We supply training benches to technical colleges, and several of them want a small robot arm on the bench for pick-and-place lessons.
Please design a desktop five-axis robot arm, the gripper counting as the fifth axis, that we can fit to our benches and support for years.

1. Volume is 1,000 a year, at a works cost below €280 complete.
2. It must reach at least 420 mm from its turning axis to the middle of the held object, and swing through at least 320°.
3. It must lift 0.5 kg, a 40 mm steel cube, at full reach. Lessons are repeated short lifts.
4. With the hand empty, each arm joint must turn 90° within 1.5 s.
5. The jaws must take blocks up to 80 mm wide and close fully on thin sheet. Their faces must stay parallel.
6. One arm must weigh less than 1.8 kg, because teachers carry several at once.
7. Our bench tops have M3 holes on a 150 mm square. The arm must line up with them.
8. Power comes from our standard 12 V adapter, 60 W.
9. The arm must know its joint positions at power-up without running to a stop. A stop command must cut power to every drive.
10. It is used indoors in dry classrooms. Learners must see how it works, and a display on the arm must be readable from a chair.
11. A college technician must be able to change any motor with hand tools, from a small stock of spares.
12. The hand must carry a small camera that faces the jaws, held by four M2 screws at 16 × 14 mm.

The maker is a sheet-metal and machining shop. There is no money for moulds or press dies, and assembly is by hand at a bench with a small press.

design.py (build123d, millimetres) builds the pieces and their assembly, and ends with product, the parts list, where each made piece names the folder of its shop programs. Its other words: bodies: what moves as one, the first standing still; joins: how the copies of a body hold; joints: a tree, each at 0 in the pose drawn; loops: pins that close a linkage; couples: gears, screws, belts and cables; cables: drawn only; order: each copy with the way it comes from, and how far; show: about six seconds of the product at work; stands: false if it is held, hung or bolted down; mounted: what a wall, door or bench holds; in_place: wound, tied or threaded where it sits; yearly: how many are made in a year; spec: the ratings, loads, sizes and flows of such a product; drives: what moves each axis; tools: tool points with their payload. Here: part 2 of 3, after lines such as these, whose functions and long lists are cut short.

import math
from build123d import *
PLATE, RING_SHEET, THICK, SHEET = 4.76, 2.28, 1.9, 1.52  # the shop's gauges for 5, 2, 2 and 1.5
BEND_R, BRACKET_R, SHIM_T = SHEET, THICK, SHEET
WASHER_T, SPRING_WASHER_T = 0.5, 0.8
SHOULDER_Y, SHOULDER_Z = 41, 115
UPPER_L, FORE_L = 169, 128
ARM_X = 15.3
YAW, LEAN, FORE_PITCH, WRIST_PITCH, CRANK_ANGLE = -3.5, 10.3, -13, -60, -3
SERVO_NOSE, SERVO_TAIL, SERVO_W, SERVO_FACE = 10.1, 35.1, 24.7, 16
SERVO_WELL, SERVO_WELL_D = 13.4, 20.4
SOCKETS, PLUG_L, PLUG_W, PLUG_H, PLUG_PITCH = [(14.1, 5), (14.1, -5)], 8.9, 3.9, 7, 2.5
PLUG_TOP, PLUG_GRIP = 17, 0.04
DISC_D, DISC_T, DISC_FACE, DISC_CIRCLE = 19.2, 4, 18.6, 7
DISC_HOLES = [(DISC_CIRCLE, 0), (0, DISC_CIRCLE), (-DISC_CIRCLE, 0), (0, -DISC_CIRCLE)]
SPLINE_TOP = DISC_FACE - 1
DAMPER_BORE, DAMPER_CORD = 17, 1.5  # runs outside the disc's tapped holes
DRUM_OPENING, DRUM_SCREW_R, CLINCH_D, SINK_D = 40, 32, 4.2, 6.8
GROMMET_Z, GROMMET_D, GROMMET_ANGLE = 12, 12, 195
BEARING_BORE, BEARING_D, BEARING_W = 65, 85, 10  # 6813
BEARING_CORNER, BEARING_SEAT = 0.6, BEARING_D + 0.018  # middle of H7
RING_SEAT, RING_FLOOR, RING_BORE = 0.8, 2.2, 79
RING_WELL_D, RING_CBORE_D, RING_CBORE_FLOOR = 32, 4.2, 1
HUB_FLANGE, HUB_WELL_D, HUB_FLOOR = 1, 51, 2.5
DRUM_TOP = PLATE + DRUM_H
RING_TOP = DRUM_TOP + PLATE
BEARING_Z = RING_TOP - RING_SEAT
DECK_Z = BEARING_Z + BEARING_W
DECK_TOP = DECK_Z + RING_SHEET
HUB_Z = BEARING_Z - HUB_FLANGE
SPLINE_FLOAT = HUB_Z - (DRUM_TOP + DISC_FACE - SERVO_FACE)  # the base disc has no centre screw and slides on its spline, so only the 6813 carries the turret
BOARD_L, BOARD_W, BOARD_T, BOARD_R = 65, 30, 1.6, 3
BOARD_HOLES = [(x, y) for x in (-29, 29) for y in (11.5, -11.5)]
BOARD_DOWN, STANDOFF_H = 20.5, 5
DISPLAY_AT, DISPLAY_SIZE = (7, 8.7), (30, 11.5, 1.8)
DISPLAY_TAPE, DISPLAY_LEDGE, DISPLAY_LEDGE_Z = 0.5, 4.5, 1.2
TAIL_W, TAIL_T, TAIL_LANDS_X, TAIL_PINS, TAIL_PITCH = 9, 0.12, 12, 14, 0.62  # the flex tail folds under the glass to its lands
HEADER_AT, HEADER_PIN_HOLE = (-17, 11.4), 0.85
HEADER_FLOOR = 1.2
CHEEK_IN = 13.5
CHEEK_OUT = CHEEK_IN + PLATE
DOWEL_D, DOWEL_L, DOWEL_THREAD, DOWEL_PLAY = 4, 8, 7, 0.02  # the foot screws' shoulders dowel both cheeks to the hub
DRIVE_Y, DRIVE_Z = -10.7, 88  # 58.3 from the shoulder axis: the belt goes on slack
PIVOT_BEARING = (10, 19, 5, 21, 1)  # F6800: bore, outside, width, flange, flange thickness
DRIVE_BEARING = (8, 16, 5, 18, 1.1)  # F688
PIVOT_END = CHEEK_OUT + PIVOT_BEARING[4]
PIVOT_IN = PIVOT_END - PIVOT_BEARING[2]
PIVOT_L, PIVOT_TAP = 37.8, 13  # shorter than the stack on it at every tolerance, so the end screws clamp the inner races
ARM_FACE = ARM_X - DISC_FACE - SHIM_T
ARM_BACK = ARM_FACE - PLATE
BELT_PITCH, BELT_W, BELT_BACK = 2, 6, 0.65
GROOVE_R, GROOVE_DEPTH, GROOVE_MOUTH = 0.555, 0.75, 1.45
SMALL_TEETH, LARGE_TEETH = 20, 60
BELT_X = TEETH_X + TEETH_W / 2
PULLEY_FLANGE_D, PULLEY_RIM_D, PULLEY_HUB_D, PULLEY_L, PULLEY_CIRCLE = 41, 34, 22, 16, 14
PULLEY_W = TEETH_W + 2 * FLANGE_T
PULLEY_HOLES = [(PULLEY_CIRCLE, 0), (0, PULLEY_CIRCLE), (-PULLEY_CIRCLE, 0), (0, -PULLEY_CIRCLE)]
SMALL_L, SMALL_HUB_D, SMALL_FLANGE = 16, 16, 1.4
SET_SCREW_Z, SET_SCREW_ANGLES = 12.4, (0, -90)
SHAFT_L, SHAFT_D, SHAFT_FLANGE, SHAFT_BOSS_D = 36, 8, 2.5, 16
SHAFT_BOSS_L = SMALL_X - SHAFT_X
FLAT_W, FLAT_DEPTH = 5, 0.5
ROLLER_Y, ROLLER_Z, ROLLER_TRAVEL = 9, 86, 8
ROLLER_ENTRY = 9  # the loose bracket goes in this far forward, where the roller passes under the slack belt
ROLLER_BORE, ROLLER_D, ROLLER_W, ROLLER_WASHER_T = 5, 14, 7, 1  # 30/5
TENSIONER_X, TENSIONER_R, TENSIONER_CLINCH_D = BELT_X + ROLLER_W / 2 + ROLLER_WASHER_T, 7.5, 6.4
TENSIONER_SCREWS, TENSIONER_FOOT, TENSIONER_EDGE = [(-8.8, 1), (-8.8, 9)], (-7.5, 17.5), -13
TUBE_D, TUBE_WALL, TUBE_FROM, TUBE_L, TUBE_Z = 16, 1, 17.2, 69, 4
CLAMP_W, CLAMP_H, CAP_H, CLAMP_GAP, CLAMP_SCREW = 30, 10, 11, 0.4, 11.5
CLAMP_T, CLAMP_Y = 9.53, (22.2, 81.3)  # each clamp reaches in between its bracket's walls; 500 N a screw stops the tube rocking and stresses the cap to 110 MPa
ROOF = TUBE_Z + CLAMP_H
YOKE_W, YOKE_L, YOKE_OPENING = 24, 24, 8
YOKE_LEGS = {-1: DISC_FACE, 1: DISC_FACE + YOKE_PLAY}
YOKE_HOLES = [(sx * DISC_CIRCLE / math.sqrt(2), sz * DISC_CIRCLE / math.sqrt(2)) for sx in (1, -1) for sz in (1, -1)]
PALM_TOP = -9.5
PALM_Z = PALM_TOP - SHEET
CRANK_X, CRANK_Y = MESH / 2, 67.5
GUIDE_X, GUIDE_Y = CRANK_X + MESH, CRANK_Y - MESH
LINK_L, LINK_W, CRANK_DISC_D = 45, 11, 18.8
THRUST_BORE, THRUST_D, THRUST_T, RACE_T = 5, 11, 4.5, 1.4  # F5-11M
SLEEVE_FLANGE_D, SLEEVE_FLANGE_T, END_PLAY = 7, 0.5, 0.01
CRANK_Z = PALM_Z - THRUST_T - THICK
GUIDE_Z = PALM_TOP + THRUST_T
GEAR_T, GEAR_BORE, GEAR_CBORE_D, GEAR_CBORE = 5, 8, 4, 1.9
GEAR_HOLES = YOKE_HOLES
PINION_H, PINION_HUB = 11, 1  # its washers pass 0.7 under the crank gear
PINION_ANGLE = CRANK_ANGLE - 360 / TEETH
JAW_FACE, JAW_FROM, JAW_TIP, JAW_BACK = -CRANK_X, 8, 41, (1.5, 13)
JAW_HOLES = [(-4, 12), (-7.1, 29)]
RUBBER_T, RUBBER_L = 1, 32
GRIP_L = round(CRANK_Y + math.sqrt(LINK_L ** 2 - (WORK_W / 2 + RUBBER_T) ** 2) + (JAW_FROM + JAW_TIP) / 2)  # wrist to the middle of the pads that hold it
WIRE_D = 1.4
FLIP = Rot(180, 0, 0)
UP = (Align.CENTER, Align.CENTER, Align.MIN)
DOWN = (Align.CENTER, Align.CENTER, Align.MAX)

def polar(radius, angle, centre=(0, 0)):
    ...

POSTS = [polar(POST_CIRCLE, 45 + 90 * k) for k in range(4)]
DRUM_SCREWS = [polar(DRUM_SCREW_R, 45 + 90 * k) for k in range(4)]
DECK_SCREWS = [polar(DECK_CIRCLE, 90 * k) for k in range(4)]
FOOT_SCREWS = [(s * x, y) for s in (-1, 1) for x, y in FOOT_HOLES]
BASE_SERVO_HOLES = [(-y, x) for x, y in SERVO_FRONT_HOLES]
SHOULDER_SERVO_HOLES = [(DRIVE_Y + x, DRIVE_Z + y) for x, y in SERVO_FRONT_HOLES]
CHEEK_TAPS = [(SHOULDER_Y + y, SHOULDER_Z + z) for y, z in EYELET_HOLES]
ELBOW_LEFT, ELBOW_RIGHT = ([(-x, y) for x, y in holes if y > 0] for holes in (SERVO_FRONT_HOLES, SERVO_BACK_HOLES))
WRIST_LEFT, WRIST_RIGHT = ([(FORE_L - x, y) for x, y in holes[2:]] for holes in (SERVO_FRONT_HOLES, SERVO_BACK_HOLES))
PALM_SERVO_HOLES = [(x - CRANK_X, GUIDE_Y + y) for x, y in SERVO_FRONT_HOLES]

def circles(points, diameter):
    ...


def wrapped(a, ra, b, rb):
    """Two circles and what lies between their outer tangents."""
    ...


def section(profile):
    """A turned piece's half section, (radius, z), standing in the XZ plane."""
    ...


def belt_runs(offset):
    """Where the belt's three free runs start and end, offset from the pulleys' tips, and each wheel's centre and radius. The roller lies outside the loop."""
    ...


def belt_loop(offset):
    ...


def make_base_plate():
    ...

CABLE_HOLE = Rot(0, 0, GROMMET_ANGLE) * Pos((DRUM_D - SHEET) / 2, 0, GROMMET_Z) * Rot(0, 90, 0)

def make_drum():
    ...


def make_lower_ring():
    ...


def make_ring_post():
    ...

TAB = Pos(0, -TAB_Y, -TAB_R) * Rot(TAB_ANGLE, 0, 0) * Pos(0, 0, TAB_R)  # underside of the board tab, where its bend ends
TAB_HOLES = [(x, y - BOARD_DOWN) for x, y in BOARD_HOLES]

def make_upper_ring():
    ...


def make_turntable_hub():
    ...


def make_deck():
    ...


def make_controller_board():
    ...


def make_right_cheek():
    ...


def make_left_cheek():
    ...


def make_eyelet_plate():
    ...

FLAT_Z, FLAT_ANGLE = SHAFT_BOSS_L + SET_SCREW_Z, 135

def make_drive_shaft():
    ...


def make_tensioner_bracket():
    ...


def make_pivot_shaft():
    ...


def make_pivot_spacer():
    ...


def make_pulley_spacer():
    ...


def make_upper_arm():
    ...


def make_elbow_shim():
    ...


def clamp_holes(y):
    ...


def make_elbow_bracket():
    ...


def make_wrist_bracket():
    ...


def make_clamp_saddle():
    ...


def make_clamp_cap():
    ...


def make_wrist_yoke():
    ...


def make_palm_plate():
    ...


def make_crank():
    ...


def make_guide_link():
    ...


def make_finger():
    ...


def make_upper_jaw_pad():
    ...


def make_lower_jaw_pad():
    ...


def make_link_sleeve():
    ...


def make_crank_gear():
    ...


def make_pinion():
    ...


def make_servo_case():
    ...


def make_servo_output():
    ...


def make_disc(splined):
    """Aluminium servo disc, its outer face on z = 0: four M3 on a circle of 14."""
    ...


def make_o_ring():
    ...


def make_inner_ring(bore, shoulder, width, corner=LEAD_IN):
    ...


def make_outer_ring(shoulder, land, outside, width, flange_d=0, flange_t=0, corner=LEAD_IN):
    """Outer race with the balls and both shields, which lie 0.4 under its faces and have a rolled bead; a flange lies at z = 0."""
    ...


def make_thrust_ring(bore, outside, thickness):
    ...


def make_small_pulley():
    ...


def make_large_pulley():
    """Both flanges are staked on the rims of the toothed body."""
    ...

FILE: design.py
def make_belt():  # teeth on the free runs only
    with BuildPart() as p:
        with BuildSketch():
            add(belt_loop(BELT_BACK))
            add(belt_loop(0), mode=Mode.SUBTRACT)
            for start, end, outward in belt_runs(-0.1)[0]:
                add(circles([polar(BELT_PITCH * k, outward + 90, start) for k in range(2, int(math.dist(start, end) / BELT_PITCH) - 2)], 2 * GROOVE_R))
        extrude(amount=BELT_W)
    return p.part


def make_tube():
    with BuildPart() as p:
        Cylinder(TUBE_D / 2, TUBE_L, align=UP)
        Hole(TUBE_D / 2 - TUBE_WALL)
    return p.part


def make_jaw_rubber():
    """The face of a jaw, across both pads and the finger between them."""
    with BuildPart() as p:
        with Locations((JAW_FACE, JAW_FROM, 0)):
            Box(RUBBER_T, RUBBER_L, 2 * PLATE + SHEET, align=(Align.MAX, Align.MIN, Align.MIN))
    return p.part


def make_plug():
    """Three-pole 5264 plug, its wire face on z = 0, with a keyway on one side."""
    with BuildPart() as p:
        Box(PLUG_W, PLUG_L, PLUG_H, align=DOWN)
        with Locations((PLUG_W / 2, 0, 0)):
            Box(1, 3, 2 * PLUG_H, mode=Mode.SUBTRACT)
        with GridLocations(0, PLUG_PITCH, 1, 3):
            Box(1.8, 1.8, 5, mode=Mode.SUBTRACT)
    return p.part


def make_header():
    with BuildPart() as p:
        Box(4.9, 9.9, 5.9, align=UP)
        with Locations((0, 0, HEADER_FLOOR)):
            Box(PLUG_W - PLUG_GRIP, PLUG_L, 6, align=UP, mode=Mode.SUBTRACT)
        with GridLocations(0, PLUG_PITCH, 1, 3):
            Cylinder(0.35, 3, align=DOWN)
    return p.part


def make_display():
    """The bare glass on its foam tape."""
    length, width, height = DISPLAY_SIZE
    with BuildPart() as p:
        Box(length, width, height, align=UP)
        with Locations((length / 2, 0, 0)):  # room for the tail and its solder
            Box(14, width, 2 * DISPLAY_TAPE, mode=Mode.SUBTRACT)
        with Locations((length / 2, 0, DISPLAY_LEDGE_Z)):  # ledge of the driver chip
            Box(2 * DISPLAY_LEDGE, width, height, align=UP, mode=Mode.SUBTRACT)
        with Locations((length / 2 - DISPLAY_LEDGE + 1.2, 0, DISPLAY_LEDGE_Z)):
            Box(0.9, 7, 0.3, align=UP)
        with Locations((-DISPLAY_LEDGE / 2, 0, height)):  # lit area
            Box(22.4, 5.6, 0.2, mode=Mode.SUBTRACT)
    return p.part


def make_display_tail():
    end, r = DISPLAY_SIZE[0] / 2 + 0.3, (DISPLAY_LEDGE_Z + TAIL_T) / 2
    with BuildPart() as p:
        with BuildSketch(Plane.XZ):
            add(wrapped((TAIL_LANDS_X - 1, r), r, (end, r), r))
            add(wrapped((0, r), r - TAIL_T, (end, r), r - TAIL_T), mode=Mode.SUBTRACT)
            with Locations((end - 2, r)):
                Rectangle(end, 2 * r, align=(Align.MAX, Align.MIN), mode=Mode.SUBTRACT)
        extrude(amount=TAIL_W / 2, both=True)
    return p.part


def make_standoff():
    with BuildPart() as p:
        with BuildSketch():
            RegularPolygon(4.5 / 2, 6, major_radius=False)
        extrude(amount=STANDOFF_H)
        Cylinder(1.25, 5, align=DOWN)
        with Locations((0, 0, STANDOFF_H)):
            Cylinder(1.25, 4.2, align=DOWN, mode=Mode.SUBTRACT)
    return p.part


def make_grommet():  # slit, to go round the finished leads
    r = GROMMET_D / 2
    with BuildPart() as p:
        revolve(section([(4, -2.6, 0.5), (r + 1.5, -2.6, 0.5), (r + 1.5, -1.4), (r, -1.4), (r, 0.8), (r + 1.5, 0.8), (r + 1.5, 2, 0.5), (4, 2, 0.5)]), Axis.Z)
    return p.part


def make_cable_tie():  # drawn tight on both leads inside the grommet, so that a pull stops there
    with BuildPart() as p:
        with BuildSketch():
            RectangleRounded(6.2, 6.4, 1.6)
            with Locations((0, 4.7)):
                Rectangle(4.5, 4)
            RectangleRounded(4.2, 4.4, 0.6, mode=Mode.SUBTRACT)
        extrude(amount=-2.5)
    return p.part


def make_cable_clip():
    with BuildPart() as p:
        Box(10, 10, 3.6, align=UP)
        with Locations((0, 0, 1)):
            Box(5, 10, 1.7, align=UP, mode=Mode.SUBTRACT)
    return p.part


def make_screw(d, length, head_d, head_h, crown=0.0, key=0.0):
    """A screw with a flat or crowned head, and a hexagon socket or a cross recess."""
    rim = [(head_d / 2, head_h - crown), (head_d / 2 - 0.2 * crown - 0.1, head_h - 0.5 * crown), (head_d * 0.27, head_h)] if crown else [(head_d / 2, head_h - 0.25), (head_d / 2 - 0.25, head_h)]
    with BuildPart() as p:
        revolve(section([(0, -length), (0.38 * d, -length), (d / 2, 0.12 * d - length), (d / 2, 0), (head_d / 2, 0), *rim, (0, head_h)]), Axis.Z)
        with BuildSketch(Plane.XY.offset(head_h)):
            if key:
                RegularPolygon(key / 2, 6, major_radius=False)
            else:
                Rectangle(d, 0.22 * d)
                Rectangle(0.22 * d, d)
        extrude(amount=-0.6 * head_h, mode=Mode.SUBTRACT)
    return p.part


def make_sems_screw(screw, washer_d, washer_t):
    """An M3 screw with a captive washer, whose underside lies on z = 0."""
    with BuildPart() as p:
        add(Pos(0, 0, washer_t) * screw)
        Cylinder(washer_d / 2, washer_t, align=UP)
    return p.part


def make_shoulder_screw():
    with BuildPart() as p:
        add(make_screw(3, DOWEL_L + DOWEL_THREAD, 7, 3, key=2))
        revolve(section([(0, 0), (0, -DOWEL_L), (DOWEL_D / 2 - 0.2, -DOWEL_L), ((DOWEL_D - DOWEL_PLAY) / 2, 0.2 - DOWEL_L), ((DOWEL_D - DOWEL_PLAY) / 2, 0)]), Axis.Z)
    return p.part


def make_countersunk_screw():
    with BuildPart() as p:
        revolve(section([(0, -8), (1.2, -8), (1.5, -7.7), (1.5, -1.86), (3.36, 0), (0, 0)]), Axis.Z)
        with BuildSketch():
            RegularPolygon(1, 6, major_radius=False)
        extrude(amount=-1.2, mode=Mode.SUBTRACT)
    return p.part


def make_set_screw():
    with BuildPart() as p:
        revolve(section([(0, -4), (1.15, -4), (1.5, -3.65), (1.5, 0), (0, 0)]), Axis.Z)
        with BuildSketch():
            RegularPolygon(0.75, 6, major_radius=False)
        extrude(amount=-1.5, mode=Mode.SUBTRACT)
    return p.part


def make_lock_nut():
    with BuildPart() as p:
        with BuildSketch():
            RegularPolygon(5.5 / 2, 6, major_radius=False)
        extrude(amount=2.4)
        revolve(section([(0, 2.4), (2.6, 2.4), (2.6, 3.4), (2.2, 4), (0, 4)]), Axis.Z)
        Hole(1.5)
    return p.part


def make_board_nut():
    with BuildPart() as p:
        with BuildSketch():
            RegularPolygon(5 / 2, 6, major_radius=False)
        extrude(amount=2)
        Hole(1.25)
    return p.part


def make_clinch_nut(d, shank, outside, height):
    with BuildPart() as p:
        Cylinder(outside / 2, height, align=UP)
        Cylinder(shank / 2, 0.9, align=DOWN)
        Hole(d / 2)
    return p.part


# ---------------------------------------------------------------- Where things stand
def side(x):
    """A frame on the plane at x: its x runs forward, its y up, its z to the right."""
    return Plane.YZ.offset(x).location


def frame(origin, x_dir, z_dir):
    return Plane(origin, x_dir=x_dir, z_dir=z_dir).location


def on(place, points, z=0.0, flipped=False):
    return [place * Pos(x, y, z) * (FLIP if flipped else Location()) for x, y in points]


BASE = Location()
TURRET = Rot(0, 0, YAW)
UPPER = TURRET * Pos(0, SHOULDER_Y, SHOULDER_Z) * Rot(LEAN, 0, 0)
FORE = UPPER * Pos(ARM_X, 0, UPPER_L) * Rot(FORE_PITCH - LEAN, 0, 0)
HAND = FORE * Pos(0, FORE_L, 0) * Rot(WRIST_PITCH, 0, 0)
LEFTWARD = frame((0, 0, 0), (0, -1, 0), (-1, 0, 0))
SERVOS = [Pos(0, 0, DRUM_TOP - SERVO_FACE) * Rot(0, 0, 90), TURRET * side(-CHEEK_OUT - SERVO_FACE) * Pos(DRIVE_Y, DRIVE_Z), FORE * LEFTWARD,
          FORE * Pos(0, FORE_L, 0) * LEFTWARD, HAND * Pos(-CRANK_X, GUIDE_Y, PALM_TOP + SERVO_FACE) * FLIP]
OUTPUTS = [SERVOS[0] * Rot(0, 0, YAW), SERVOS[1] * Rot(0, 0, 45), UPPER * Pos(ARM_X, 0, UPPER_L) * LEFTWARD, HAND * LEFTWARD, SERVOS[4] * Rot(0, 0, 45 - PINION_ANGLE)]
DISCS = [OUTPUTS[0] * Pos(0, 0, DISC_FACE + SPLINE_FLOAT), *[place * Pos(0, 0, DISC_FACE) for place in OUTPUTS[1:]]]
IDLER = OUTPUTS[3] * FLIP * Pos(0, 0, YOKE_LEGS[1])
PINION = DISCS[4] * Rot(0, 0, -45)
SMALL_PULLEY = DISCS[1] * Pos(0, 0, SHAFT_BOSS_L) * Rot(0, 0, FLAT_ANGLE)
DRIVE_END = TURRET * side(CHEEK_IN - DRIVE_BEARING[4]) * Pos(DRIVE_Y, DRIVE_Z)
ROLLER = TURRET * side(BELT_X - ROLLER_W / 2) * Pos(ROLLER_Y, ROLLER_Z)
TAB_TOP = Pos(0, 0, DECK_Z) * TAB * Pos(0, 0, RING_SHEET)
BOARD = TAB_TOP * Pos(0, -BOARD_DOWN, STANDOFF_H)
DISPLAY = BOARD * Pos(*DISPLAY_AT, BOARD_T)
HEADER = BOARD * Pos(*HEADER_AT, BOARD_T) * Rot(0, 0, 90)
PLUGS = [HEADER * Pos(0, 0, HEADER_FLOOR + PLUG_H), *[p for servo in SERVOS for p in on(servo, SOCKETS, -PLUG_TOP, True)][:-1]]
CLAMPS = [FORE * Pos(0, y, TUBE_Z) * Rot(90, 0, 0) for y in CLAMP_Y]
GROMMET = Pos(0, 0, PLATE) * CABLE_HOLE
CLIP = UPPER * side(ARM_BACK) * Pos(-8, 96) * Rot(0, 0, 10) * FLIP

# The gripper's right side comes first in each pair.
SIDES = (1, -1)
SWING = [CRANK_ANGLE, 180 - CRANK_ANGLE]
CRANK_PINS = [(s * CRANK_X, CRANK_Y) for s in SIDES]
GUIDE_PINS = [(s * GUIDE_X, GUIDE_Y) for s in SIDES]
CRANK_ENDS = [polar(LINK_L, a, pin) for a, pin in zip(SWING, CRANK_PINS)]
GUIDE_ENDS = [polar(LINK_L, a, pin) for a, pin in zip(SWING, GUIDE_PINS)]
GEARS = [HAND * Pos(*pin, CRANK_Z) * Rot(0, 0, a + turn) * FLIP for pin, a, turn in zip(CRANK_PINS, SWING, (0, 90))]
# Each pivot stands on the underside of its upper link.
PIVOTS = on(HAND, CRANK_PINS + CRANK_ENDS, PALM_Z) + on(HAND, GUIDE_PINS + GUIDE_ENDS, GUIDE_Z)
NUT_SEATS = [place * Pos(0, 0, -THRUST_T - link - END_PLAY) for place, link in zip(PIVOTS, [THICK] * 4 + [SHEET] * 4)]


def jaw_layer(k, z, thickness):
    """A flat piece of the right (0) or left (1) finger; the left one is the same piece turned over."""
    return HAND * Pos(*CRANK_ENDS[k], z + k * thickness) * Rot(0, 180 * k, 0)


if __name__ == "__main__":
    cap_m3 = {length: make_screw(3, length, 5.5, 3, key=2.5) for length in (6, 8, 10)}
    button_m3 = {length: make_screw(3, length, 5.7, 1.65, 1.3, 2) for length in (14, 16)}
    low_m3 = {length: make_screw(3, length, 6, 1.2, 0.5) for length in (6, 14)}
    pan_m3, pan_m25, button_m25 = make_screw(3, 6, 5.6, 2.4, 1.3), make_screw(2.5, 5, 5, 2.1, 1.2), make_screw(2.5, 6, 4.7, 1.4, 1.1, 1.5)
    cap_m25, cap_m2, post_screw = make_screw(2.5, 6, 4.5, 2.5, key=2), make_screw(2, 5, 3.8, 2, key=1.5), make_screw(2.5, 10, 4.7, 1.4, 1.1, 1.5)
    tapping = {length: make_screw(2, length, 3.8, 1.66, 0.8) for length in (6, 10)}
    end_screw, sunk_screw, set_screw = make_screw(6, 10, 15, 2.6, key=4), make_countersunk_screw(), make_set_screw()
    washer, lock_nut, clinch_nut, foot_screw = make_thrust_ring(3.2, 7, WASHER_T), make_lock_nut(), make_clinch_nut(3, CLINCH_D, 6.3, 1.5), make_shoulder_screw()
    tensioner_screw, elbow_screw, yoke_screw = (make_sems_screw(screw, 7, WASHER_T) for screw in (cap_m3[8], cap_m3[10], pan_m3))
    pinion_screw = make_sems_screw(make_screw(3, 16, 5.6, 2.4, 1.3), 6.2, SPRING_WASHER_T)
    case, output, disc, o_ring, plug, standoff = make_servo_case(), make_servo_output(), make_disc(True), make_o_ring(), make_plug(), make_standoff()
    pivot_inner, pivot_outer = make_inner_ring(10, 12.6, 5), make_outer_ring(12.6, 16.8, *PIVOT_BEARING[1:])
    top_race, cage, bottom_race = make_thrust_ring(THRUST_BORE, THRUST_D - 0.2, RACE_T), make_thrust_ring(5.2, THRUST_D - 0.4, THRUST_T - 2 * RACE_T), make_thrust_ring(5.1, THRUST_D, RACE_T)
    post, eyelet, saddle, clamp_cap = make_ring_post(), make_eyelet_plate(), make_clamp_saddle(), make_clamp_cap()
    crank, guide, finger, gear = make_crank(), make_guide_link(), make_finger(), make_crank_gear()
    sleeve, board_nut = make_link_sleeve(), make_board_nut()
    upper_pad, lower_pad, jaw_rubber = make_upper_jaw_pad(), make_lower_jaw_pad(), make_jaw_rubber()
    pivot_ends = [UPPER * side(-PIVOT_END), UPPER * side(PIVOT_END) * FLIP]
    yoke_screws = on(DISCS[3], DISC_HOLES, SHEET) + on(IDLER, DISC_HOLES, SHEET) + on(HAND * Plane.XZ.offset(SHEET - YOKE_L).location, YOKE_HOLES)
    walls = [(-1, ELBOW_LEFT), (1, ELBOW_RIGHT), (-1, WRIST_LEFT), (1, WRIST_RIGHT)]
    eyelet_in = CHEEK_IN - SHEET
    assembly = Compound(children=[
        BASE * make_base_plate(),  # Base plate-1
        Pos(0, 0, PLATE) * make_drum(),  # Drum-1
        *[p * clinch_nut for p in on(BASE, DRUM_SCREWS, PLATE + SHEET)],  # Clinch nut
        *[p * sunk_screw for p in on(BASE, DRUM_SCREWS, 0, True)],  # Drum screw
        GROMMET * make_grommet(),  # Grommet-1
        GROMMET * Pos(0, 0, -2.6) * make_cable_tie(),  # Cable tie-1
        Pos(0, 0, DRUM_TOP) * make_lower_ring(),  # Lower ring-1
        *[p * post for p in on(BASE, POSTS, RING_TOP)],  # Ring post
        *[p * post_screw for p in on(BASE, POSTS, DRUM_TOP - SHEET, True)],  # Post screw
        Pos(0, 0, DECK_Z) * make_upper_ring(),  # Upper ring-1
        *[p * cap_m25 for p in on(BASE, POSTS, DECK_TOP) + on(TURRET, DECK_SCREWS, DECK_TOP)],  # Ring screw
        Pos(0, 0, BEARING_Z) * make_outer_ring(71.5, RING_BORE, BEARING_D, BEARING_W, corner=BEARING_CORNER),  # Turntable outer race-1
        Pos(0, 0, BEARING_Z) * make_inner_ring(BEARING_BORE, 71.5, BEARING_W, BEARING_CORNER),  # Turntable inner race-1
        TURRET * Pos(0, 0, HUB_Z) * make_turntable_hub(),  # Turntable hub-1
        TURRET * Pos(0, 0, DECK_Z) * make_deck(),  # Deck-1
        *[p * clinch_nut for p in on(TURRET, TENSIONER_SCREWS, DECK_Z, True)],  # Deck nut
        *[p * case for p in SERVOS],  # Servo case
        *[p * output for p in OUTPUTS],  # Servo output
        *[p * disc for p in DISCS],  # Servo disc
        *[p * pan_m3 for p in DISCS[1:]],  # Centre screw
        IDLER * make_disc(False),  # Idler disc-1

        *[p * Pos(0, 0, (SERVO_WELL + face - DISC_T) / 2) * o_ring for p, face in ((SERVOS[2], DISC_FACE), (SERVOS[3], DISC_FACE), (SERVOS[3] * FLIP, YOKE_LEGS[1]))],  # Damper ring
        *[p * plug for p in PLUGS],  # Bus plug
        *[p * tapping[6] for p in on(BASE, BASE_SERVO_HOLES, DRUM_TOP + RING_CBORE_FLOOR)
          + [q for s, holes in walls for q in on(FORE * side(s * (SERVO_FACE + THICK)), holes, 0, s < 0)] + on(HAND, PALM_SERVO_HOLES, PALM_Z, True)],  # Servo screw
        *[p * tapping[10] for p in on(TURRET * side(-CHEEK_IN), SHOULDER_SERVO_HOLES)],  # Long servo screw
        *[p * cap_m3[6] for p in on(DISCS[0], DISC_HOLES, HUB_FLOOR) + on(DISCS[1], DISC_HOLES, SHAFT_FLANGE)],  # Hub screw
        *[p * standoff for p in on(TAB_TOP, TAB_HOLES)],  # Standoff
        *[p * board_nut for p in on(TAB_TOP, TAB_HOLES, -RING_SHEET, True)],  # Board nut
        BOARD * make_controller_board(),  # Controller board-1
        *[p * pan_m25 for p in on(BOARD, BOARD_HOLES, BOARD_T)],  # Board screw
        DISPLAY * make_display(),  # Display-1
        DISPLAY * make_display_tail(),  # Display tail-1
        HEADER * make_header(),  # Bus header-1
        TURRET * make_left_cheek(),  # Left cheek-1
        TURRET * make_right_cheek(),  # Right cheek-1
        *[p * foot_screw for p in on(TURRET, FOOT_SCREWS, DECK_TOP + PLATE)],  # Foot screw
        *[TURRET * side(x) * Pos(SHOULDER_Y, SHOULDER_Z) * eyelet for x in (-CHEEK_IN, eyelet_in)],  # Eyelet plate
        *[p * button_m25 for p in on(TURRET * side(-eyelet_in), CHEEK_TAPS) + on(TURRET * side(eyelet_in), CHEEK_TAPS, 0, True)],  # Eyelet screw
        DISCS[1] * make_drive_shaft(),  # Drive shaft-1
        SMALL_PULLEY * make_small_pulley(),  # Small pulley-1
        *[SMALL_PULLEY * Rot(0, 0, a) * Pos(SHAFT_D / 2 + 4 - FLAT_DEPTH, 0, SET_SCREW_Z) * Rot(0, 90, 0) * set_screw for a in SET_SCREW_ANGLES],  # Set screw
        DRIVE_END * make_outer_ring(10.6, 14, *DRIVE_BEARING[1:]),  # Drive outer race-1
        DRIVE_END * make_inner_ring(8, 10.6, 5),  # Drive inner race-1
        TURRET * side(BELT_X - BELT_W / 2) * make_belt(),  # Belt-1
        TURRET * make_tensioner_bracket(),  # Tensioner bracket-1
        *[p * tensioner_screw for p in on(TURRET, TENSIONER_SCREWS, DECK_TOP + RING_SHEET)],  # Tensioner screw
        ROLLER * make_outer_ring(7.8, 11.6, ROLLER_D, ROLLER_W),  # Roller outer race-1
        ROLLER * make_inner_ring(ROLLER_BORE, 7.8, ROLLER_W),  # Roller inner race-1
        ROLLER * FLIP * make_screw(ROLLER_BORE, 14, 9.5, 2.75, 2.2, 3),  # Roller screw-1
        ROLLER * Pos(0, 0, ROLLER_W) * make_thrust_ring(5.3, 10, ROLLER_WASHER_T),  # Roller washer-1
        ROLLER * Pos(0, 0, ROLLER_W + ROLLER_WASHER_T + RING_SHEET) * make_clinch_nut(ROLLER_BORE, TENSIONER_CLINCH_D, 8.7, 2),  # Roller nut-1
        *[p * pivot_outer for p in pivot_ends],  # Pivot outer race
        *[p * pivot_inner for p in pivot_ends],  # Pivot inner race
        UPPER * side(-PIVOT_L / 2) * make_pivot_shaft(),  # Pivot shaft-1
        *[p * FLIP * end_screw for p in pivot_ends],  # Pivot end screw
        UPPER * side(-PIVOT_IN) * make_pivot_spacer(),  # Pivot spacer-1
        UPPER * side(ARM_BACK) * make_upper_arm(),  # Upper arm-1
        UPPER * side(ARM_FACE) * make_large_pulley(),  # Large pulley-1
        UPPER * side(ARM_FACE + PULLEY_L) * make_pulley_spacer(),  # Pulley spacer-1
        *[p * button_m3[14] for p in on(UPPER * side(ARM_BACK), PULLEY_HOLES, 0, True)],  # Pulley screw
        CLIP * make_cable_clip(),  # Cable clip-1
        DISCS[2] * make_elbow_shim(),  # Elbow shim-1
        *[p * elbow_screw for p in on(DISCS[2], DISC_HOLES, SHIM_T + PLATE)],  # Elbow screw
        FORE * make_elbow_bracket(),  # Elbow bracket-1
        FORE * make_wrist_bracket(),  # Wrist bracket-1
        *[p * Pos(0, 0, -CLAMP_T / 2) * saddle for p in CLAMPS],  # Clamp saddle
        *[p * FLIP * Pos(0, 0, -CLAMP_T / 2) * clamp_cap for p in CLAMPS],  # Clamp cap
        *[p * low_m3[6] for y in CLAMP_Y for p in on(FORE, clamp_holes(y), ROOF + THICK)],  # Saddle screw
        *[p * button_m3[16] for y in CLAMP_Y for p in on(FORE, clamp_holes(y), TUBE_Z - CAP_H, True)],  # Clamp screw
        FORE * Pos(0, TUBE_FROM, TUBE_Z) * Rot(-90, 0, 0) * make_tube(),  # Forearm tube-1
        HAND * make_wrist_yoke(),  # Wrist yoke-1
        *[p * yoke_screw for p in yoke_screws],  # Yoke screw
        HAND * make_palm_plate(),  # Palm plate-1
        *[p * clinch_nut for p in on(HAND * Plane.XZ.offset(-YOKE_L - SHEET).location, YOKE_HOLES, 0, True)],  # Heel nut
        PINION * make_pinion(),  # Pinion-1
        *[p * pinion_screw for p in on(PINION, GEAR_HOLES, PINION_H)],  # Pinion screw
        *[HAND * Pos(*pin, CRANK_Z) * Rot(0, 0, a) * crank for pin, a in zip(CRANK_PINS, SWING)],  # Crank
        *[p * gear for p in GEARS],  # Crank gear
        *[p * cap_m2 for place in GEARS for p in on(place, GEAR_HOLES, GEAR_T - GEAR_CBORE)],  # Gear screw
        *[HAND * Pos(*pin, GUIDE_Z) * Rot(0, 0, a) * guide for pin, a in zip(GUIDE_PINS, SWING)],  # Guide link
        *[jaw_layer(k, PALM_Z, SHEET) * finger for k in (0, 1)],  # Finger
        *[jaw_layer(k, PALM_TOP, PLATE) * upper_pad for k in (0, 1)],  # Upper jaw pad
        *[jaw_layer(k, PALM_Z - PLATE, PLATE) * lower_pad for k in (0, 1)],  # Lower jaw pad
        *[jaw_layer(k, PALM_Z - PLATE, 2 * PLATE + SHEET) * jaw_rubber for k in (0, 1)],  # Jaw rubber
        *[HAND * Pos(end[0] + s * x, end[1] + y, PALM_TOP + PLATE) * low_m3[14] for s, end in zip(SIDES, CRANK_ENDS) for x, y in JAW_HOLES],  # Jaw screw
        *[p * Pos(0, 0, -RACE_T) * top_race for p in PIVOTS],  # Thrust top race
        *[p * Pos(0, 0, RACE_T - THRUST_T) * cage for p in PIVOTS],  # Thrust cage
        *[p * Pos(0, 0, -THRUST_T) * bottom_race for p in PIVOTS],  # Thrust bottom race
        *[p * Pos(0, 0, SHEET) * FLIP * sleeve for p in PIVOTS],  # Link sleeve
        *[p * Pos(0, 0, -WASHER_T) * washer for p in NUT_SEATS],  # Link washer
        *[p * Pos(0, 0, SHEET + SLEEVE_FLANGE_T) * low_m3[14] for p in PIVOTS],  # Link screw
        *[p * Pos(0, 0, -WASHER_T) * FLIP * lock_nut for p in NUT_SEATS],  # Lock nut
    ])


# ---------------------------------------------------------------- Product
def at(place, *point):
    return [round(v, 4) for v in (place * Pos(*(point or (0, 0, 0)))).position]


def along(place, *way):
    return [round(v, 6) for v in (place * Pos(*way)).position - place.position]


def copies(name, first, last=None):
    return [f"{name}-{k}" for k in range(first, (last or first) + 1)]


def made(name, material, finish, **more):
    return {name: {"folder": name.lower().replace(" ", "_"), "material": material, "finish": finish, **more}}


def bought(name, what, finish, **more):
    return {name: {"bought": what, "finish": finish, **more}}


def thread(d, pitch, start, end, male=False):
    return {"male": male, "d": d, "pitch": pitch, "from": list(start), "to": list(end)}


def put(names, way, travel=30):
    return {"put": names, "from": way, "travel": travel}


def driven(k):
    """What turns with the output of servo k."""
    return [f"Servo output-{k}", f"Servo disc-{k}", *([f"Centre screw-{k - 1}"] if k > 1 else [])]


def pivot_top(k):
    """What stays with the upper link of gripper pivot k."""
    return [f"{name}-{k}" for name in ("Link sleeve", "Thrust top race", "Thrust cage", "Link washer", "Link screw", "Lock nut")]


def thrust(k):
    return [f"Thrust {part}-{k}" for part in ("top race", "cage", "bottom race")]


def link_group(name, link, pivots):
    """An upper link with its sleeves, screws and thrust bearings, built up on the sleeves."""
    return {"group": name, "steps": [{"put": [link]}, *[step for k in pivots for step in (put([f"Link sleeve-{k}"], HAND_UP), put([f"Link screw-{k}"], HAND_UP), put(thrust(k), HAND_DOWN))]]}


def m3_screw(name, what, finish, length, washer_t=0):
    return bought(name, what, finish, material="bolt steel 23MnB4", threads=[thread(3, 0.5, (0, 0, 0), (0, 0, washer_t - length), True)])


def servo_group(k, ring=None, screwed=True):
    out = along(SERVOS[k - 1], 0, 0, 1)
    return {"group": f"servo {k}", "steps": [{"put": [f"Servo case-{k}", f"Servo output-{k}"]}, *([put([f"Damper ring-{ring}"], out)] if ring else []),
                                            put([f"Servo disc-{k}"], out), *([put([f"Centre screw-{k - 1}"], out)] if screwed else [])]}


def hinge(name, parent, child, place, axis, span=None):
    return {"name": name, "type": "hinge", "on": parent, "moves": child, "at": at(place), "axis": axis, **({"range": span} if span else {})}


def lead(colours, start, way, end):
    """Three wires side by side, each from a pole of one plug to the same pole of the other. way: (body, frame, point, direction across the ribbon)."""
    ends = [(body, PLUGS[k - 1], Vector(along(PLUGS[k - 1], 0, 1, 0))) for body, k in (start, end)]
    middle = [(body, Vector(at(place, *point)), Vector(along(place, *across)).normalized() * WIRE_D) for body, place, point, across in way]
    pitch = math.copysign(PLUG_PITCH, ends[0][2].dot(middle[0][2]))
    first, last = ((body, Vector(at(place, 0, 0, -1)), across * pitch) for body, place, across in ends)
    row = [first, *middle, last]
    heading = [along(ends[0][1], 0, 0, 1), *[list(((b[1] - a[1]).normalized() + (c[1] - b[1]).normalized()).normalized()) for a, b, c in zip(row, row[1:], row[2:])], along(ends[1][1], 0, 0, -1)]
    return [{"d": WIRE_D, "finish": f"{colour} plastic", "through": [[body, [round(v, 2) for v in point + across * k], [round(v, 3) for v in to]] for (body, point, across), to in zip(row, heading)]}
            for k, colour in zip((-1, 0, 1), colours)]


BLACK, BRIGHT, STEEL, DARK = "black anodised", "aluminium", "stainless steel", "blackened steel"
AL5052, AL6061, AL7075, SS303, SS304 = "aluminium 5052-H32", "aluminium 6061-T6", "aluminium 7075-T6", "stainless steel 303", "stainless steel 304"
SERVO = "ST3215 serial bus servo 12 V 30 kg cm, 2.7 A stall, with 12-bit magnetic encoder"
THRUST, ROLLER_BEARING = "thrust ball bearing F5-11M 5x11x4.5", "double-row ball bearing 30/5-ZZ 5x14x7"
OLED = "OLED panel 0.91 inch 128 x 32 SSD1306 3.3 V, I2C, with 14-way flex tail"
DISC_THREADS = [thread(3, 0.5, (x, y, 0), (x, y, -DISC_T)) for x, y in DISC_HOLES]
ABOVE, BELOW = [0, 0, 1], [0, 0, -1]
RIGHT, LEFT = along(TURRET, 1, 0, 0), along(TURRET, -1, 0, 0)
FORE_UP, FORE_DOWN, HAND_UP, HAND_DOWN = along(FORE, 0, 0, 1), along(FORE, 0, 0, -1), along(HAND, 0, 0, 1), along(HAND, 0, 0, -1)
BOARD_UP = along(BOARD, 0, 0, 1)
CLOSED, STRAIGHT = math.degrees(math.acos(RUBBER_T / LINK_L)) - CRANK_ANGLE, 90 + LEAN - FORE_PITCH
TENSIONER = ["Tensioner bracket-1", "Roller nut-1", "Roller washer-1", "Roller inner race-1", "Roller screw-1"]
BLACK_LEAD, X, Y, Z = ("black",) * 3, (1, 0, 0), (0, 1, 0), (0, 0, 1)
SERVO_RATED, SERVO_PEAK, SERVO_SPEED, BELT_RATIO, BELT_EFFICIENCY = 0.98, 2.9, 270, LARGE_TEETH / SMALL_TEETH, 0.95

product = {
    "name": "Desktop five-axis robot arm",
    "yearly": 1000,
    "pieces": {
        **made("Base plate", AL5052, BLACK),
        **made("Drum", AL5052, BLACK),
        **made("Lower ring", AL6061, BLACK),
        **made("Ring post", SS303, STEEL),
        **made("Upper ring", AL5052, BLACK),
        **made("Turntable hub", AL6061, BLACK),
        **made("Deck", AL5052, BLACK),
        **made("Controller board", "FR4", "black plastic"),
        **made("Left cheek", AL6061, BLACK),
        **made("Right cheek", AL6061, BLACK),
        **made("Eyelet plate", AL5052, BLACK),
        **made("Drive shaft", AL7075, BLACK),
        **made("Tensioner bracket", AL5052, BLACK),
        **made("Pivot shaft", SS303, STEEL),
        **made("Pivot spacer", AL6061, BRIGHT),
        **made("Pulley spacer", AL6061, BRIGHT),
        **made("Upper arm", AL6061, BLACK),
        **made("Elbow shim", AL5052, BLACK),
        **made("Elbow bracket", AL5052, BLACK),
        **made("Wrist bracket", AL5052, BLACK),
        **made("Clamp saddle", AL6061, BLACK),
        **made("Clamp cap", AL6061, BLACK),
        **made("Wrist yoke", AL5052, BLACK),
        **made("Palm plate", SS304, DARK),
        **made("Crank", SS304, DARK),
        **made("Guide link", SS304, DARK),
        **made("Finger", SS304, DARK),
        **made("Upper jaw pad", AL5052, BLACK),
        **made("Lower jaw pad", AL5052, BLACK),
        **made("Link sleeve", "brass C360", "nickel"),
        **made("Crank gear", AL7075, BLACK),
        **made("Pinion", AL7075, BLACK),
        **bought("Servo case", SERVO, "#2b2c30 plastic", material="PA6-GF30", grams=53),
        **bought("Servo output", SERVO, STEEL, material="steel C45", grams=3, threads=[thread(3, 0.5, (0, 0, SPLINE_TOP), (0, 0, SPLINE_TOP - 7))]),
        **bought("Servo disc", "servo disc 25T, 4 x M3 on 14", BRIGHT, material=AL6061, threads=DISC_THREADS),
        **bought("Idler disc", "servo idler disc, 4 x M3 on 14", BRIGHT, material=AL6061, threads=DISC_THREADS),
        # 50 Shore A, in silicone grease: each presses with 24 N at most and drags 0.03 N m.
        **bought("Damper ring", f"ORING {DAMPER_BORE}x{DAMPER_CORD}", "green rubber", material="rubber NBR"),
        **bought("Turntable outer race", "ball bearing 6813-ZZ 65x85x10", STEEL, material="bearing steel 100Cr6", grams=82),
        **bought("Turntable inner race", "ball bearing 6813-ZZ 65x85x10", STEEL, material="bearing steel 100Cr6", grams=46),
        **bought("Pivot outer race", "flanged ball bearing F6800-ZZ 10x19x5", STEEL, material="bearing steel 100Cr6", grams=4.4),
        **bought("Pivot inner race", "flanged ball bearing F6800-ZZ 10x19x5", STEEL, material="bearing steel 100Cr6", grams=1.7),
        **bought("Drive outer race", "flanged ball bearing F688-ZZ 8x16x5", STEEL, material="bearing steel 100Cr6", grams=3.3),
        **bought("Drive inner race", "flanged ball bearing F688-ZZ 8x16x5", STEEL, material="bearing steel 100Cr6", grams=1.3),
        **bought("Roller outer race", ROLLER_BEARING, STEEL, material="bearing steel 100Cr6", grams=3.8),
        **bought("Roller inner race", ROLLER_BEARING, STEEL, material="bearing steel 100Cr6", grams=1.5),
        **bought("Thrust top race", THRUST, STEEL, material="bearing steel 100Cr6", grams=0.7),
        **bought("Thrust cage", THRUST, "brass", material="brass C260", grams=0.5),
        **bought("Thrust bottom race", THRUST, STEEL, material="bearing steel 100Cr6", grams=0.7),
        **bought("Small pulley", "timing pulley 2GT, 20 teeth, bore 8, 16 x 16", BRIGHT, material=AL6061,
                 threads=[thread(3, 0.5, (*polar(SMALL_HUB_D / 2, a), SET_SCREW_Z), (*polar(SHAFT_D / 2, a), SET_SCREW_Z)) for a in SET_SCREW_ANGLES]),
        **bought("Large pulley", "timing pulley 2GT, 60 teeth, bore 10, two flanges, 4 x M3 on 28", BRIGHT, material=AL6061,
                 threads=[thread(3, 0.5, (x, y, 0), (x, y, PULLEY_W)) for x, y in PULLEY_HOLES]),
        **bought("Belt", "timing belt 2GT-200, 6 wide", "black rubber", material="rubber CR"),
        **bought("Forearm tube", "carbon fibre tube 16 x 14, cut to 69", "#3a3b3e plastic", material="carbon fibre", grams=5),
        **bought("Jaw rubber", "self-adhesive nitrile rubber sheet 1 thick, cut to 11 x 32", "black rubber", material="rubber NBR"),
        **bought("Display", OLED, "#0c0c10 plastic", material="glass", grams=1.4),
        **bought("Display tail", OLED, "#c8801e plastic", material="copper", grams=0.1),
        **bought("Bus header", "header 5267-03A, 3 pins, 2.5 pitch", "white plastic", material="PA6", grams=0.4),
        **bought("Bus plug", "plug 5264-03, 3 poles, crimped on its lead", "white plastic", material="PA6", grams=0.4),
        **bought("Grommet", "rubber grommet 12 x 8", "black rubber", material="rubber EPDM"),
        **bought("Cable tie", "cable tie 2.5 x 100", "black plastic", material="PA6"),
        **bought("Cable clip", "self-adhesive cable clip 10 x 10", "black plastic", material="PA6"),
        **bought("Standoff", "hexagon standoff M2.5 x 5, male and female", "brass", material="brass C360",
                 threads=[thread(2.5, 0.45, (0, 0, 0), (0, 0, -5), True), thread(2.5, 0.45, (0, 0, STANDOFF_H), (0, 0, STANDOFF_H - 4.2))]),
        **bought("Pivot end screw", "wafer head socket screw M6x10, head 15", STEEL, material=SS304, threads=[thread(6, 1, (0, 0, 0), (0, 0, -10), True)]),
        **bought("Foot screw", "shoulder screw 4 x 8, thread M3 x 7, head 7", DARK, material="alloy steel 42CrMo4", threads=[thread(3, 0.5, (0, 0, -DOWEL_L), (0, 0, -DOWEL_L - DOWEL_THREAD), True)]),
        **m3_screw("Tensioner screw", "socket cap screw M3x8 with captive washer", DARK, 8, WASHER_T),
        **m3_screw("Elbow screw", "socket cap screw M3x10 with captive washer", DARK, 10, WASHER_T),
        **m3_screw("Yoke screw", "cross-recessed pan head screw M3x6 with captive washer", STEEL, 6, WASHER_T),
        **m3_screw("Pinion screw", "cross-recessed pan head screw M3x16 with captive spring washer", DARK, 16, SPRING_WASHER_T),
        **bought("Roller screw", "ISO7380 M5x14", DARK),
        **bought("Roller washer", "ISO7089 M5", DARK),
        **bought("Roller nut", "CLINCH M5", STEEL),
        **bought("Deck nut", "CLINCH M3", STEEL),
        **bought("Clinch nut", "CLINCH M3", STEEL),
        **bought("Heel nut", "CLINCH M3", STEEL, material="stainless steel 420"),  # the hardened kind, for stainless sheet
        **bought("Board nut", "ISO4032 M2.5", "brass"),
        **bought("Drum screw", "ISO10642 M3x8", DARK),
        **bought("Post screw", "ISO7380 M2.5x10", DARK),
        **bought("Ring screw", "ISO4762 M2.5x6", STEEL),
        **bought("Centre screw", "ISO7045 M3x6", DARK),
        **bought("Servo screw", "TAPPING 2x6", DARK),
        **bought("Long servo screw", "TAPPING 2x10", DARK),
        **bought("Hub screw", "ISO4762 M3x6", DARK),
        **bought("Board screw", "ISO7045 M2.5x5", STEEL),
        **bought("Eyelet screw", "ISO7380 M2.5x6", STEEL),
        **bought("Set screw", "ISO4026 M3x4", DARK),
        **bought("Pulley screw", "ISO7380 M3x14", STEEL),
        **m3_screw("Saddle screw", "cross-recessed low head screw M3x6, head 6", DARK, 6),
        **bought("Clamp screw", "ISO7380 M3x16", DARK),
        **bought("Gear screw", "ISO4762 M2x5", STEEL),
        **m3_screw("Jaw screw", "cross-recessed low head screw M3x14, head 6", DARK, 14),
        **bought("Link washer", "ISO7089 M3", STEEL),
        **m3_screw("Link screw", "cross-recessed low head screw M3x14, head 6", DARK, 14),
        **bought("Lock nut", "ISO10511 M3", DARK),
    },
    "bodies": {
        "base": ["Base plate-1"],
        "turret": [*driven(1), "Turntable hub-1", "Turntable inner race-1", "Deck-1", *copies("Ring screw", 5, 8), *copies("Hub screw", 1, 4), "Left cheek-1", "Right cheek-1",
                   *copies("Foot screw", 1, 4), *copies("Eyelet plate", 1, 2), *copies("Eyelet screw", 1, 4), "Servo case-2", *copies("Long servo screw", 1, 4),
                   *copies("Bus plug", 4, 5), "Drive outer race-1", *copies("Pivot outer race", 1, 2), *TENSIONER, *copies("Tensioner screw", 1, 2), *copies("Deck nut", 1, 2),
                   "Belt-1"],  # the belt runs round within the turret
        "roller": ["Roller outer race-1"],
        "drive shaft": [*driven(2), "Drive shaft-1", *copies("Hub screw", 5, 8), "Small pulley-1", *copies("Set screw", 1, 2), "Drive inner race-1"],
        "upper arm": ["Upper arm-1", "Pulley spacer-1", "Large pulley-1", *copies("Pulley screw", 1, 4), "Pivot shaft-1", "Pivot spacer-1", *copies("Pivot inner race", 1, 2),
                      *copies("Pivot end screw", 1, 2), "Cable clip-1", *driven(3), "Elbow shim-1", *copies("Elbow screw", 1, 4)],
        "forearm": ["Elbow bracket-1", "Wrist bracket-1", "Forearm tube-1", *copies("Servo case", 3, 4), *copies("Servo screw", 5, 12), *copies("Damper ring", 1, 3),
                    *copies("Bus plug", 6, 9), *copies("Clamp saddle", 1, 2), *copies("Clamp cap", 1, 2), *copies("Saddle screw", 1, 4), *copies("Clamp screw", 1, 4)],
        "hand": ["Wrist yoke-1", "Palm plate-1", *copies("Heel nut", 1, 4), *driven(4), "Idler disc-1", *copies("Yoke screw", 1, 12), "Servo case-5",
                 *copies("Servo screw", 13, 16), "Bus plug-10", *pivot_top(1), *pivot_top(2), *copies("Thrust bottom race", 5, 6)],
        "pinion": ["Pinion-1", *driven(5), *copies("Pinion screw", 1, 4)],
        **{f"{hand} crank": [f"Crank-{k}", f"Crank gear-{k}", *copies("Gear screw", 4 * k - 3, 4 * k), f"Thrust bottom race-{k}", f"Thrust bottom race-{k + 2}"] for k, hand in ((1, "right"), (2, "left"))},
        **{f"{hand} finger": [f"Finger-{k}", f"Upper jaw pad-{k}", f"Lower jaw pad-{k}", f"Jaw rubber-{k}", *copies("Jaw screw", 2 * k - 1, 2 * k), *pivot_top(k + 2), f"Thrust bottom race-{k + 6}"] for k, hand in ((1, "right"), (2, "left"))},
        **{f"{hand} guide": [f"Guide link-{k}", *pivot_top(k + 4), *pivot_top(k + 6)] for k, hand in ((1, "right"), (2, "left"))},
    },
    "joins": [
        # Clinch nuts are pressed in until the sheet flows into their groove, which isn't drawn
        *[[nut, sheet, "press"] for name, sheet in (("Clinch nut", "Drum-1"), ("Heel nut", "Palm plate-1")) for nut in copies(name, 1, 4)],
        *[[nut, "Deck-1", "press"] for nut in copies("Deck nut", 1, 2)], ["Roller nut-1", "Tensioner bracket-1", "press"],
        *[[f"Link sleeve-{k}", link, "press"] for k, link in enumerate(["Palm plate-1"] * 2 + copies("Finger", 1, 2) + copies("Guide link", 1, 2) * 2, 1)],
        ["Pivot outer race-1", "Left cheek-1", "press"], ["Pivot outer race-2", "Right cheek-1", "press"],
        ["Drive outer race-1", "Right cheek-1", "press"], ["Turntable inner race-1", "Turntable hub-1", "press"],
        *[["Forearm tube-1", half, "clamp"] for half in copies("Clamp saddle", 1, 2) + copies("Clamp cap", 1, 2)],
        # Display, clip and jaw rubbers stick by adhesive tape
        ["Bus header-1", "Controller board-1", "solder"], ["Display tail-1", "Controller board-1", "solder"], ["Display-1", "Controller board-1", "glue"], ["Cable clip-1", "Upper arm-1", "glue"],
        *[[f"Jaw rubber-{k}", f"{pad} jaw pad-{k}", "glue"] for k in (1, 2) for pad in ("Upper", "Lower")],
        # The plugs hold by a friction catch and pull out by hand
        ["Bus plug-1", "Bus header-1", "press"], *[[f"Bus plug-{k}", f"Servo case-{k // 2}", "press"] for k in range(2, 11)],
    ],
    # The controller limits the ranges, and keeps the hand off the table and the arm's own links.
    # The shoulder's range is one turn of its encoder: within 10 degrees of either end, the controller asks at power-up which end it is before it moves.
    "joints": [
        hinge("base", "base", "turret", Pos(0, 0, BEARING_Z + BEARING_W / 2), ABOVE, [-170 - YAW, 170 - YAW]),  # its stop teeth meet half a degree further on
        hinge("shoulder", "turret", "upper arm", UPPER, RIGHT, [-115, 5]),
        hinge("shoulder drive", "turret", "drive shaft", DISCS[1], RIGHT),
        hinge("roller", "turret", "roller", ROLLER, RIGHT),
        hinge("elbow", "upper arm", "forearm", FORE, RIGHT, [-40, round(STRAIGHT + 110)]),
        hinge("wrist", "forearm", "hand", HAND, RIGHT, [-90 - WRIST_PITCH, 90 - WRIST_PITCH]),
        hinge("gripper", "hand", "pinion", PINION, HAND_UP, [0, CLOSED]),
        *[joint for k, hand in enumerate(("right", "left")) for joint in (
            hinge(f"{hand} crank", "hand", f"{hand} crank", PIVOTS[k], HAND_UP),
            hinge(f"{hand} finger", f"{hand} crank", f"{hand} finger", PIVOTS[k + 2], HAND_UP),
            hinge(f"{hand} guide", "hand", f"{hand} guide", PIVOTS[k + 4], HAND_UP))],
    ],
    "loops": [{"between": [f"{hand} guide", f"{hand} finger"], "at": at(PIVOTS[k + 6]), "axis": HAND_UP} for k, hand in enumerate(("right", "left"))],
    "couples": [
        {"follows": "shoulder drive", "drive": "shoulder", "between": ["Small pulley-1", "Large pulley-1"], "belt": "Belt-1"},
        {"follows": "roller", "drive": "shoulder drive", "between": ["Roller outer race-1", "Small pulley-1"], "belt": "Belt-1", "crossed": True},
        {"follows": "left crank", "drive": "gripper", "ratio": -1, "between": ["Crank gear-2", "Pinion-1"]},
        {"follows": "right crank", "drive": "left crank", "ratio": -1, "between": ["Crank gear-1", "Crank gear-2"]},
    ],
    # 0.5 kg held level at full reach asks 3.4 N m of the shoulder, 1.9 of the elbow and 0.9 of the wrist, damper rings included: the first two are over their
    # continuous rating and under two thirds of their peak, so the rated payload is for short lifts. The elbow holds 0.15 kg level for good.
    "drives": [{"joint": joint, "by": [f"Servo case-{k}", f"Servo output-{k}"], "rated": round(SERVO_RATED * ratio * share, 2), "peak": round(SERVO_PEAK * ratio * share, 2), "speed": SERVO_SPEED / ratio, "brake": False}
               for k, (joint, ratio, share) in enumerate((("base", 1, 1), ("shoulder", BELT_RATIO, BELT_EFFICIENCY), ("elbow", 1, 1), ("wrist", 1, 1), ("gripper", 1, 1)), 1)],
    "tools": [{"on": "Palm plate-1", "at": at(HAND, 0, GRIP_L, PALM_TOP - SHEET / 2), "payload_kg": 0.5}],

    # Rails: 12 V, 5 A from the adapter at jack J1, through fuse F1 (for a short on a stronger supply; the adapter limits itself) and Q3, which blocks a reversed supply; from there through shunt R14 and switch Q4 to bus header J2.
    # Ahead of Q4, so that the controller stays up: 5 V, 2 A from converter U2 for the lamps and the extension header;
    # 3.3 V, 0.8 A from regulator U3 for the ESP32, the USB bridge, the bus buffers, the current monitor and the display.
    # Each servo holds its own motor driver and encoder, stalls at 2.7 A, and cuts its own torque on a lasting stall or when hot; the five share one half-duplex bus (12 V, ground, data; 22 AWG).
    # The controller sets the servos' torque limits so that together they draw 4.8 A at most: 0.5 kg level at full reach takes 3.7 A and leaves 1.1 for the grip;
    # hanging from the hand it takes 1.9 A and leaves the gripper its peak.
    # The plugs bear 3 A for good. The controller reads the bus's mean over 17 s from monitor U7, sets the load down as it nears 3 A, and opens Q4 above that.
    # U7's own alert acts on each sample, not on the mean: it is set to 5.5 A, and then opens Q4 and latches.
    # Lead 1: J2 to the base servo. Lead 2: on to the shoulder. Lead 3: to the elbow. Lead 4: through the tube to the wrist. Lead 5: to the gripper.
    # Every lead joins like poles; leads 1 and 2 each lie with a half twist inside the drum
    # Lead 3 crosses behind the upper arm 55 from the elbow, outside the 50 that the forearm's tail sweeps, and loops beside the servo with slack for the elbow's whole range
    # There are no brakes, fans or stop button: the stop command and the reset button open Q4, which cuts all drives.
    "cables": [
        *lead(BLACK_LEAD, ("base", 1), [
            ("base", BOARD, (-16, 16.5, 14), X), ("base", BOARD, (-14, 21.5, 7), X), ("base", BASE, (-12, -59, 55), X), ("base", BASE, (-18, -53, 43), X), ("base", BASE, (-41, -36, 33), (1, -1, 0)),
            ("base", GROMMET, (-5, -3, 12), Y), ("base", GROMMET, (-1.3, 0, 4), Y), ("base", GROMMET, (-1.3, 0, -2), Y), ("base", GROMMET, (-1.3, 0, -7), Y), ("base", BASE, (-18, -12, 11), Z), ("base", BASE, (2, -8, 7.6), (-0.7, 1, 0)),
            ("base", BASE, (7, 2, 6), (-1, 0, 0)), ("base", BASE, (5.5, 10, 6), (-1, 0, 0))], ("base", 3)),
        *lead(BLACK_LEAD, ("base", 2), [
            ("base", BASE, (-5.5, 10, 6.3), (-1, 0, 0)), ("base", BASE, (-11, 1, 7), (-1, 0.8, 0)), ("base", BASE, (-24, -5, 11), Z), ("base", GROMMET, (1.3, 0, -7), Y), ("base", GROMMET, (1.3, 0, -2), Y), ("base", GROMMET, (1.3, 0, 4), Y),
            ("base", BASE, (-54, -11, 17), (-0.5, -1, 0)), ("base", BASE, (-61, -1, 20), (-1, -0.7, 0)), ("base", BASE, (-70, 6, 22), (0, -1, 0)), ("base", BASE, (-77, -2, 22), X),
            ("base", BASE, (-70, -15, 19), (1, 0.5, 0)), ("base", BASE, (-62, -28, 16), X),
            ("base", BASE, (-65, -39, 13), (1, -0.9, 0.3)), ("base", BASE, (-77, -42, 8), (0, -1, 0.5)), ("base", BASE, (-89, -38, 11), (-0.4, -1, 0.3)),
            ("base", BASE, (-92, -33, 20), (-0.7, -1, 0.4)), ("turret", TURRET, (-81, -24, 42), (-1, 0, 0.5)), ("turret", TURRET, (-70, -12, 60), (-1, 0, 0.6)), ("turret", TURRET, (-59, 1.5, 78), (-0.6, 0, 1))], ("turret", 5)),
        *lead(BLACK_LEAD, ("turret", 4), [
            ("turret", TURRET, (-59, 6, 92), Z), ("turret", TURRET, (-67, 16, 93), Z), ("turret", TURRET, (-69, 26, 102), (0, -0.7, 1)), ("turret", TURRET, (-63, 33, 115), (0, -1, 0.2)),
            ("upper arm", UPPER, (-49, -4, 19), (0, -1, 0)), ("upper arm", UPPER, (-33, -3, 42), (0, -1, 0)), ("upper arm", UPPER, (-19.5, -4.5, 66), (0, -1, 0)), ("upper arm", CLIP, (0, 7, 1.85), X), ("upper arm", CLIP, (0, -7, 1.85), X),
            ("upper arm", UPPER, (-12, -15, 111), (0, 1, 1)), ("upper arm", UPPER, (-8.5, -26, 121), (0, 0.8, 1)), ("upper arm", UPPER, (9, -35, 127), (0, 0.9, 1)),
            ("upper arm", UPPER, (33, -39, 130), (-0.3, 0.8, 1)), ("upper arm", UPPER, (48, -41, 141), (-1, 0.3, 0.7)), ("upper arm", UPPER, (52, -36, 157), (-1, 0, 0)),
            ("forearm", FORE, (32, -21, -11), (-1, -0.5, 0.7)), ("forearm", FORE, (24, -14.5, -6), (-0.3, 0, 1))], ("forearm", 7)),
        *lead(BLACK_LEAD, ("forearm", 6), [("forearm", FORE, (22.5, -11, 1), (0, 1, 0.7)), ("forearm", FORE, (21, -6, -11), (0, 1, 0.5)), ("forearm", FORE, (12, 3, -17), (0.7, 1, 0)),
                                           ("forearm", FORE, (2, 11, -14), (1, 0.3, 0)), ("forearm", FORE, (0, 13.5, -4), X), ("forearm", FORE, (0, 20, 3), X), ("forearm", FORE, (0, 83, 3), X),
                                           ("forearm", FORE, (0, 89.5, -4), X), ("forearm", FORE, (3, 93, -15), (1, -0.4, 0)), ("forearm", FORE, (15, 102, -15), (0.7, -1, 0)),
                                           ("forearm", FORE, (21.5, 108, -5), (0, -1, 0.5)), ("forearm", FORE, (22, 111.5, 2), (0, -1, 0.7))], ("forearm", 8)),
        *lead(("black", "red", "white"), ("forearm", 9), [("forearm", FORE, (21, 114, -10), (-1, 0, -0.3)), ("forearm", FORE, (15.5, 119, -16), (0, 1, 0.2)), ("hand", HAND, (11, 9, -16.5), X),
                                                          ("hand", HAND, (3, 16.5, -10.5), (0.6, 0, 1)), ("hand", HAND, (-8, 17.3, -6), (0.6, 0, 1)), ("hand", HAND, (-12, 17.3, 2), X),
                                                          ("hand", HAND, (-5, 17, 10), (0.8, 0, -0.7)), ("hand", HAND, (2, 16, 19), X), ("hand", HAND, (3, 27, 30), X), ("hand", HAND, (3, 37, 30), X)], ("hand", 10)),
    ],
    # Screws in metal that have no lock nut or spring washer go in with medium thread locker. The leads are laid as their plugs go in.
    "order": [
        servo_group(2), servo_group(4, 2, screwed=False), servo_group(5),
        {"group": "drum", "steps": [{"put": ["Drum-1"]}, put(copies("Clinch nut", 1, 4), ABOVE, 50), put(["Grommet-1"], along(GROMMET, 0, 0, 1))]},
        {"group": "hub", "steps": [{"put": ["Turntable hub-1"]}, put(["Turntable outer race-1", "Turntable inner race-1"], ABOVE), put(["Servo disc-1"], BELOW), put(copies("Hub screw", 1, 4), ABOVE)]},
        {"group": "deck", "steps": [{"put": ["Deck-1"]}, put(copies("Deck nut", 1, 2), BELOW)]},
        {"group": "turntable", "steps": [
            {"put": ["Lower ring-1"]}, put(["Servo case-1", "Servo output-1"], BELOW), put(copies("Servo screw", 1, 4), ABOVE), put(copies("Bus plug", 2, 3), BELOW),
            put(["@hub"], ABOVE), put(["@deck"], ABOVE), put(["Ring screw-6", "Ring screw-7", "Ring screw-8"], ABOVE), put(["@drum"], BELOW, 60), put(copies("Ring post", 1, 4), ABOVE), put(copies("Post screw", 1, 4), BELOW, 50),
            put(["Upper ring-1"], ABOVE, 50), put(copies("Ring screw", 1, 4), ABOVE), {"put": ["Cable tie-1"], "in_place": "tied"}, put(["Base plate-1"], BELOW), put(copies("Drum screw", 1, 4), BELOW)]},
        {"put": ["@turntable"]},
        {"group": "left cheek", "steps": [{"put": ["Left cheek-1"]}, put(["Pivot outer race-1", "Pivot inner race-1"], LEFT)]},
        put(["@left cheek"], ABOVE), put(copies("Foot screw", 1, 2), ABOVE, 80), put(["@servo 2"], LEFT, 50), put(copies("Long servo screw", 1, 4), RIGHT),
        put(["Eyelet plate-1"], RIGHT), put(copies("Eyelet screw", 1, 2), RIGHT), put(["Drive shaft-1"], RIGHT), put(copies("Hub screw", 5, 8), RIGHT, 50),
        put(["Pivot shaft-1"], LEFT, 50), put(["Pivot end screw-1"], LEFT), put(["Pivot spacer-1"], RIGHT, 50),
        # The belt passes no flange once the pulleys are on their shafts: it is laid round both beforehand, and the three slide on together.
        {"group": "upper arm", "steps": [
            {"put": ["Large pulley-1"]}, put(["Upper arm-1"], LEFT), put(copies("Pulley screw", 1, 4), LEFT), put(["Cable clip-1"], LEFT),
            put(["Small pulley-1"], RIGHT), {"put": ["Belt-1"], "in_place": "threaded"}]},
        put(["@upper arm"], RIGHT, 50), put(["Pulley spacer-1"], RIGHT),
        put(["Set screw-1"], along(SMALL_PULLEY, 1, 0, 0)), put(["Set screw-2"], along(SMALL_PULLEY, 0, -1, 0)),
        {"group": "tensioner", "steps": [{"put": ["Tensioner bracket-1"]}, put(["Roller nut-1"], RIGHT), put(["Roller washer-1"], LEFT),
                                         put(["Roller outer race-1", "Roller inner race-1"], LEFT), put(["Roller screw-1"], LEFT)]},
        {"put": ["@tensioner"], "path": [along(TURRET, 0, ROLLER_ENTRY, 0), along(TURRET, 60, 0, 0)]},
        {"group": "right cheek", "steps": [{"put": ["Right cheek-1"]}, put(["Pivot outer race-2", "Pivot inner race-2"], RIGHT), put(["Drive outer race-1", "Drive inner race-1"], LEFT),
                                           put(["Eyelet plate-2"], LEFT), put(copies("Eyelet screw", 3, 4), LEFT)]},
        put(["@right cheek"], RIGHT, 60), put([*copies("Foot screw", 3, 4), "Ring screw-5"], ABOVE, 80), put(["Pivot end screw-2"], RIGHT),
        # With both shafts in their bearings, the tensioner is drawn back and clamped.
        *[{"put": [screw], "path": [[0, 0, 8], along(TURRET, 0, -60, 0)]} for screw in ("Tensioner screw-2", "Tensioner screw-1")],
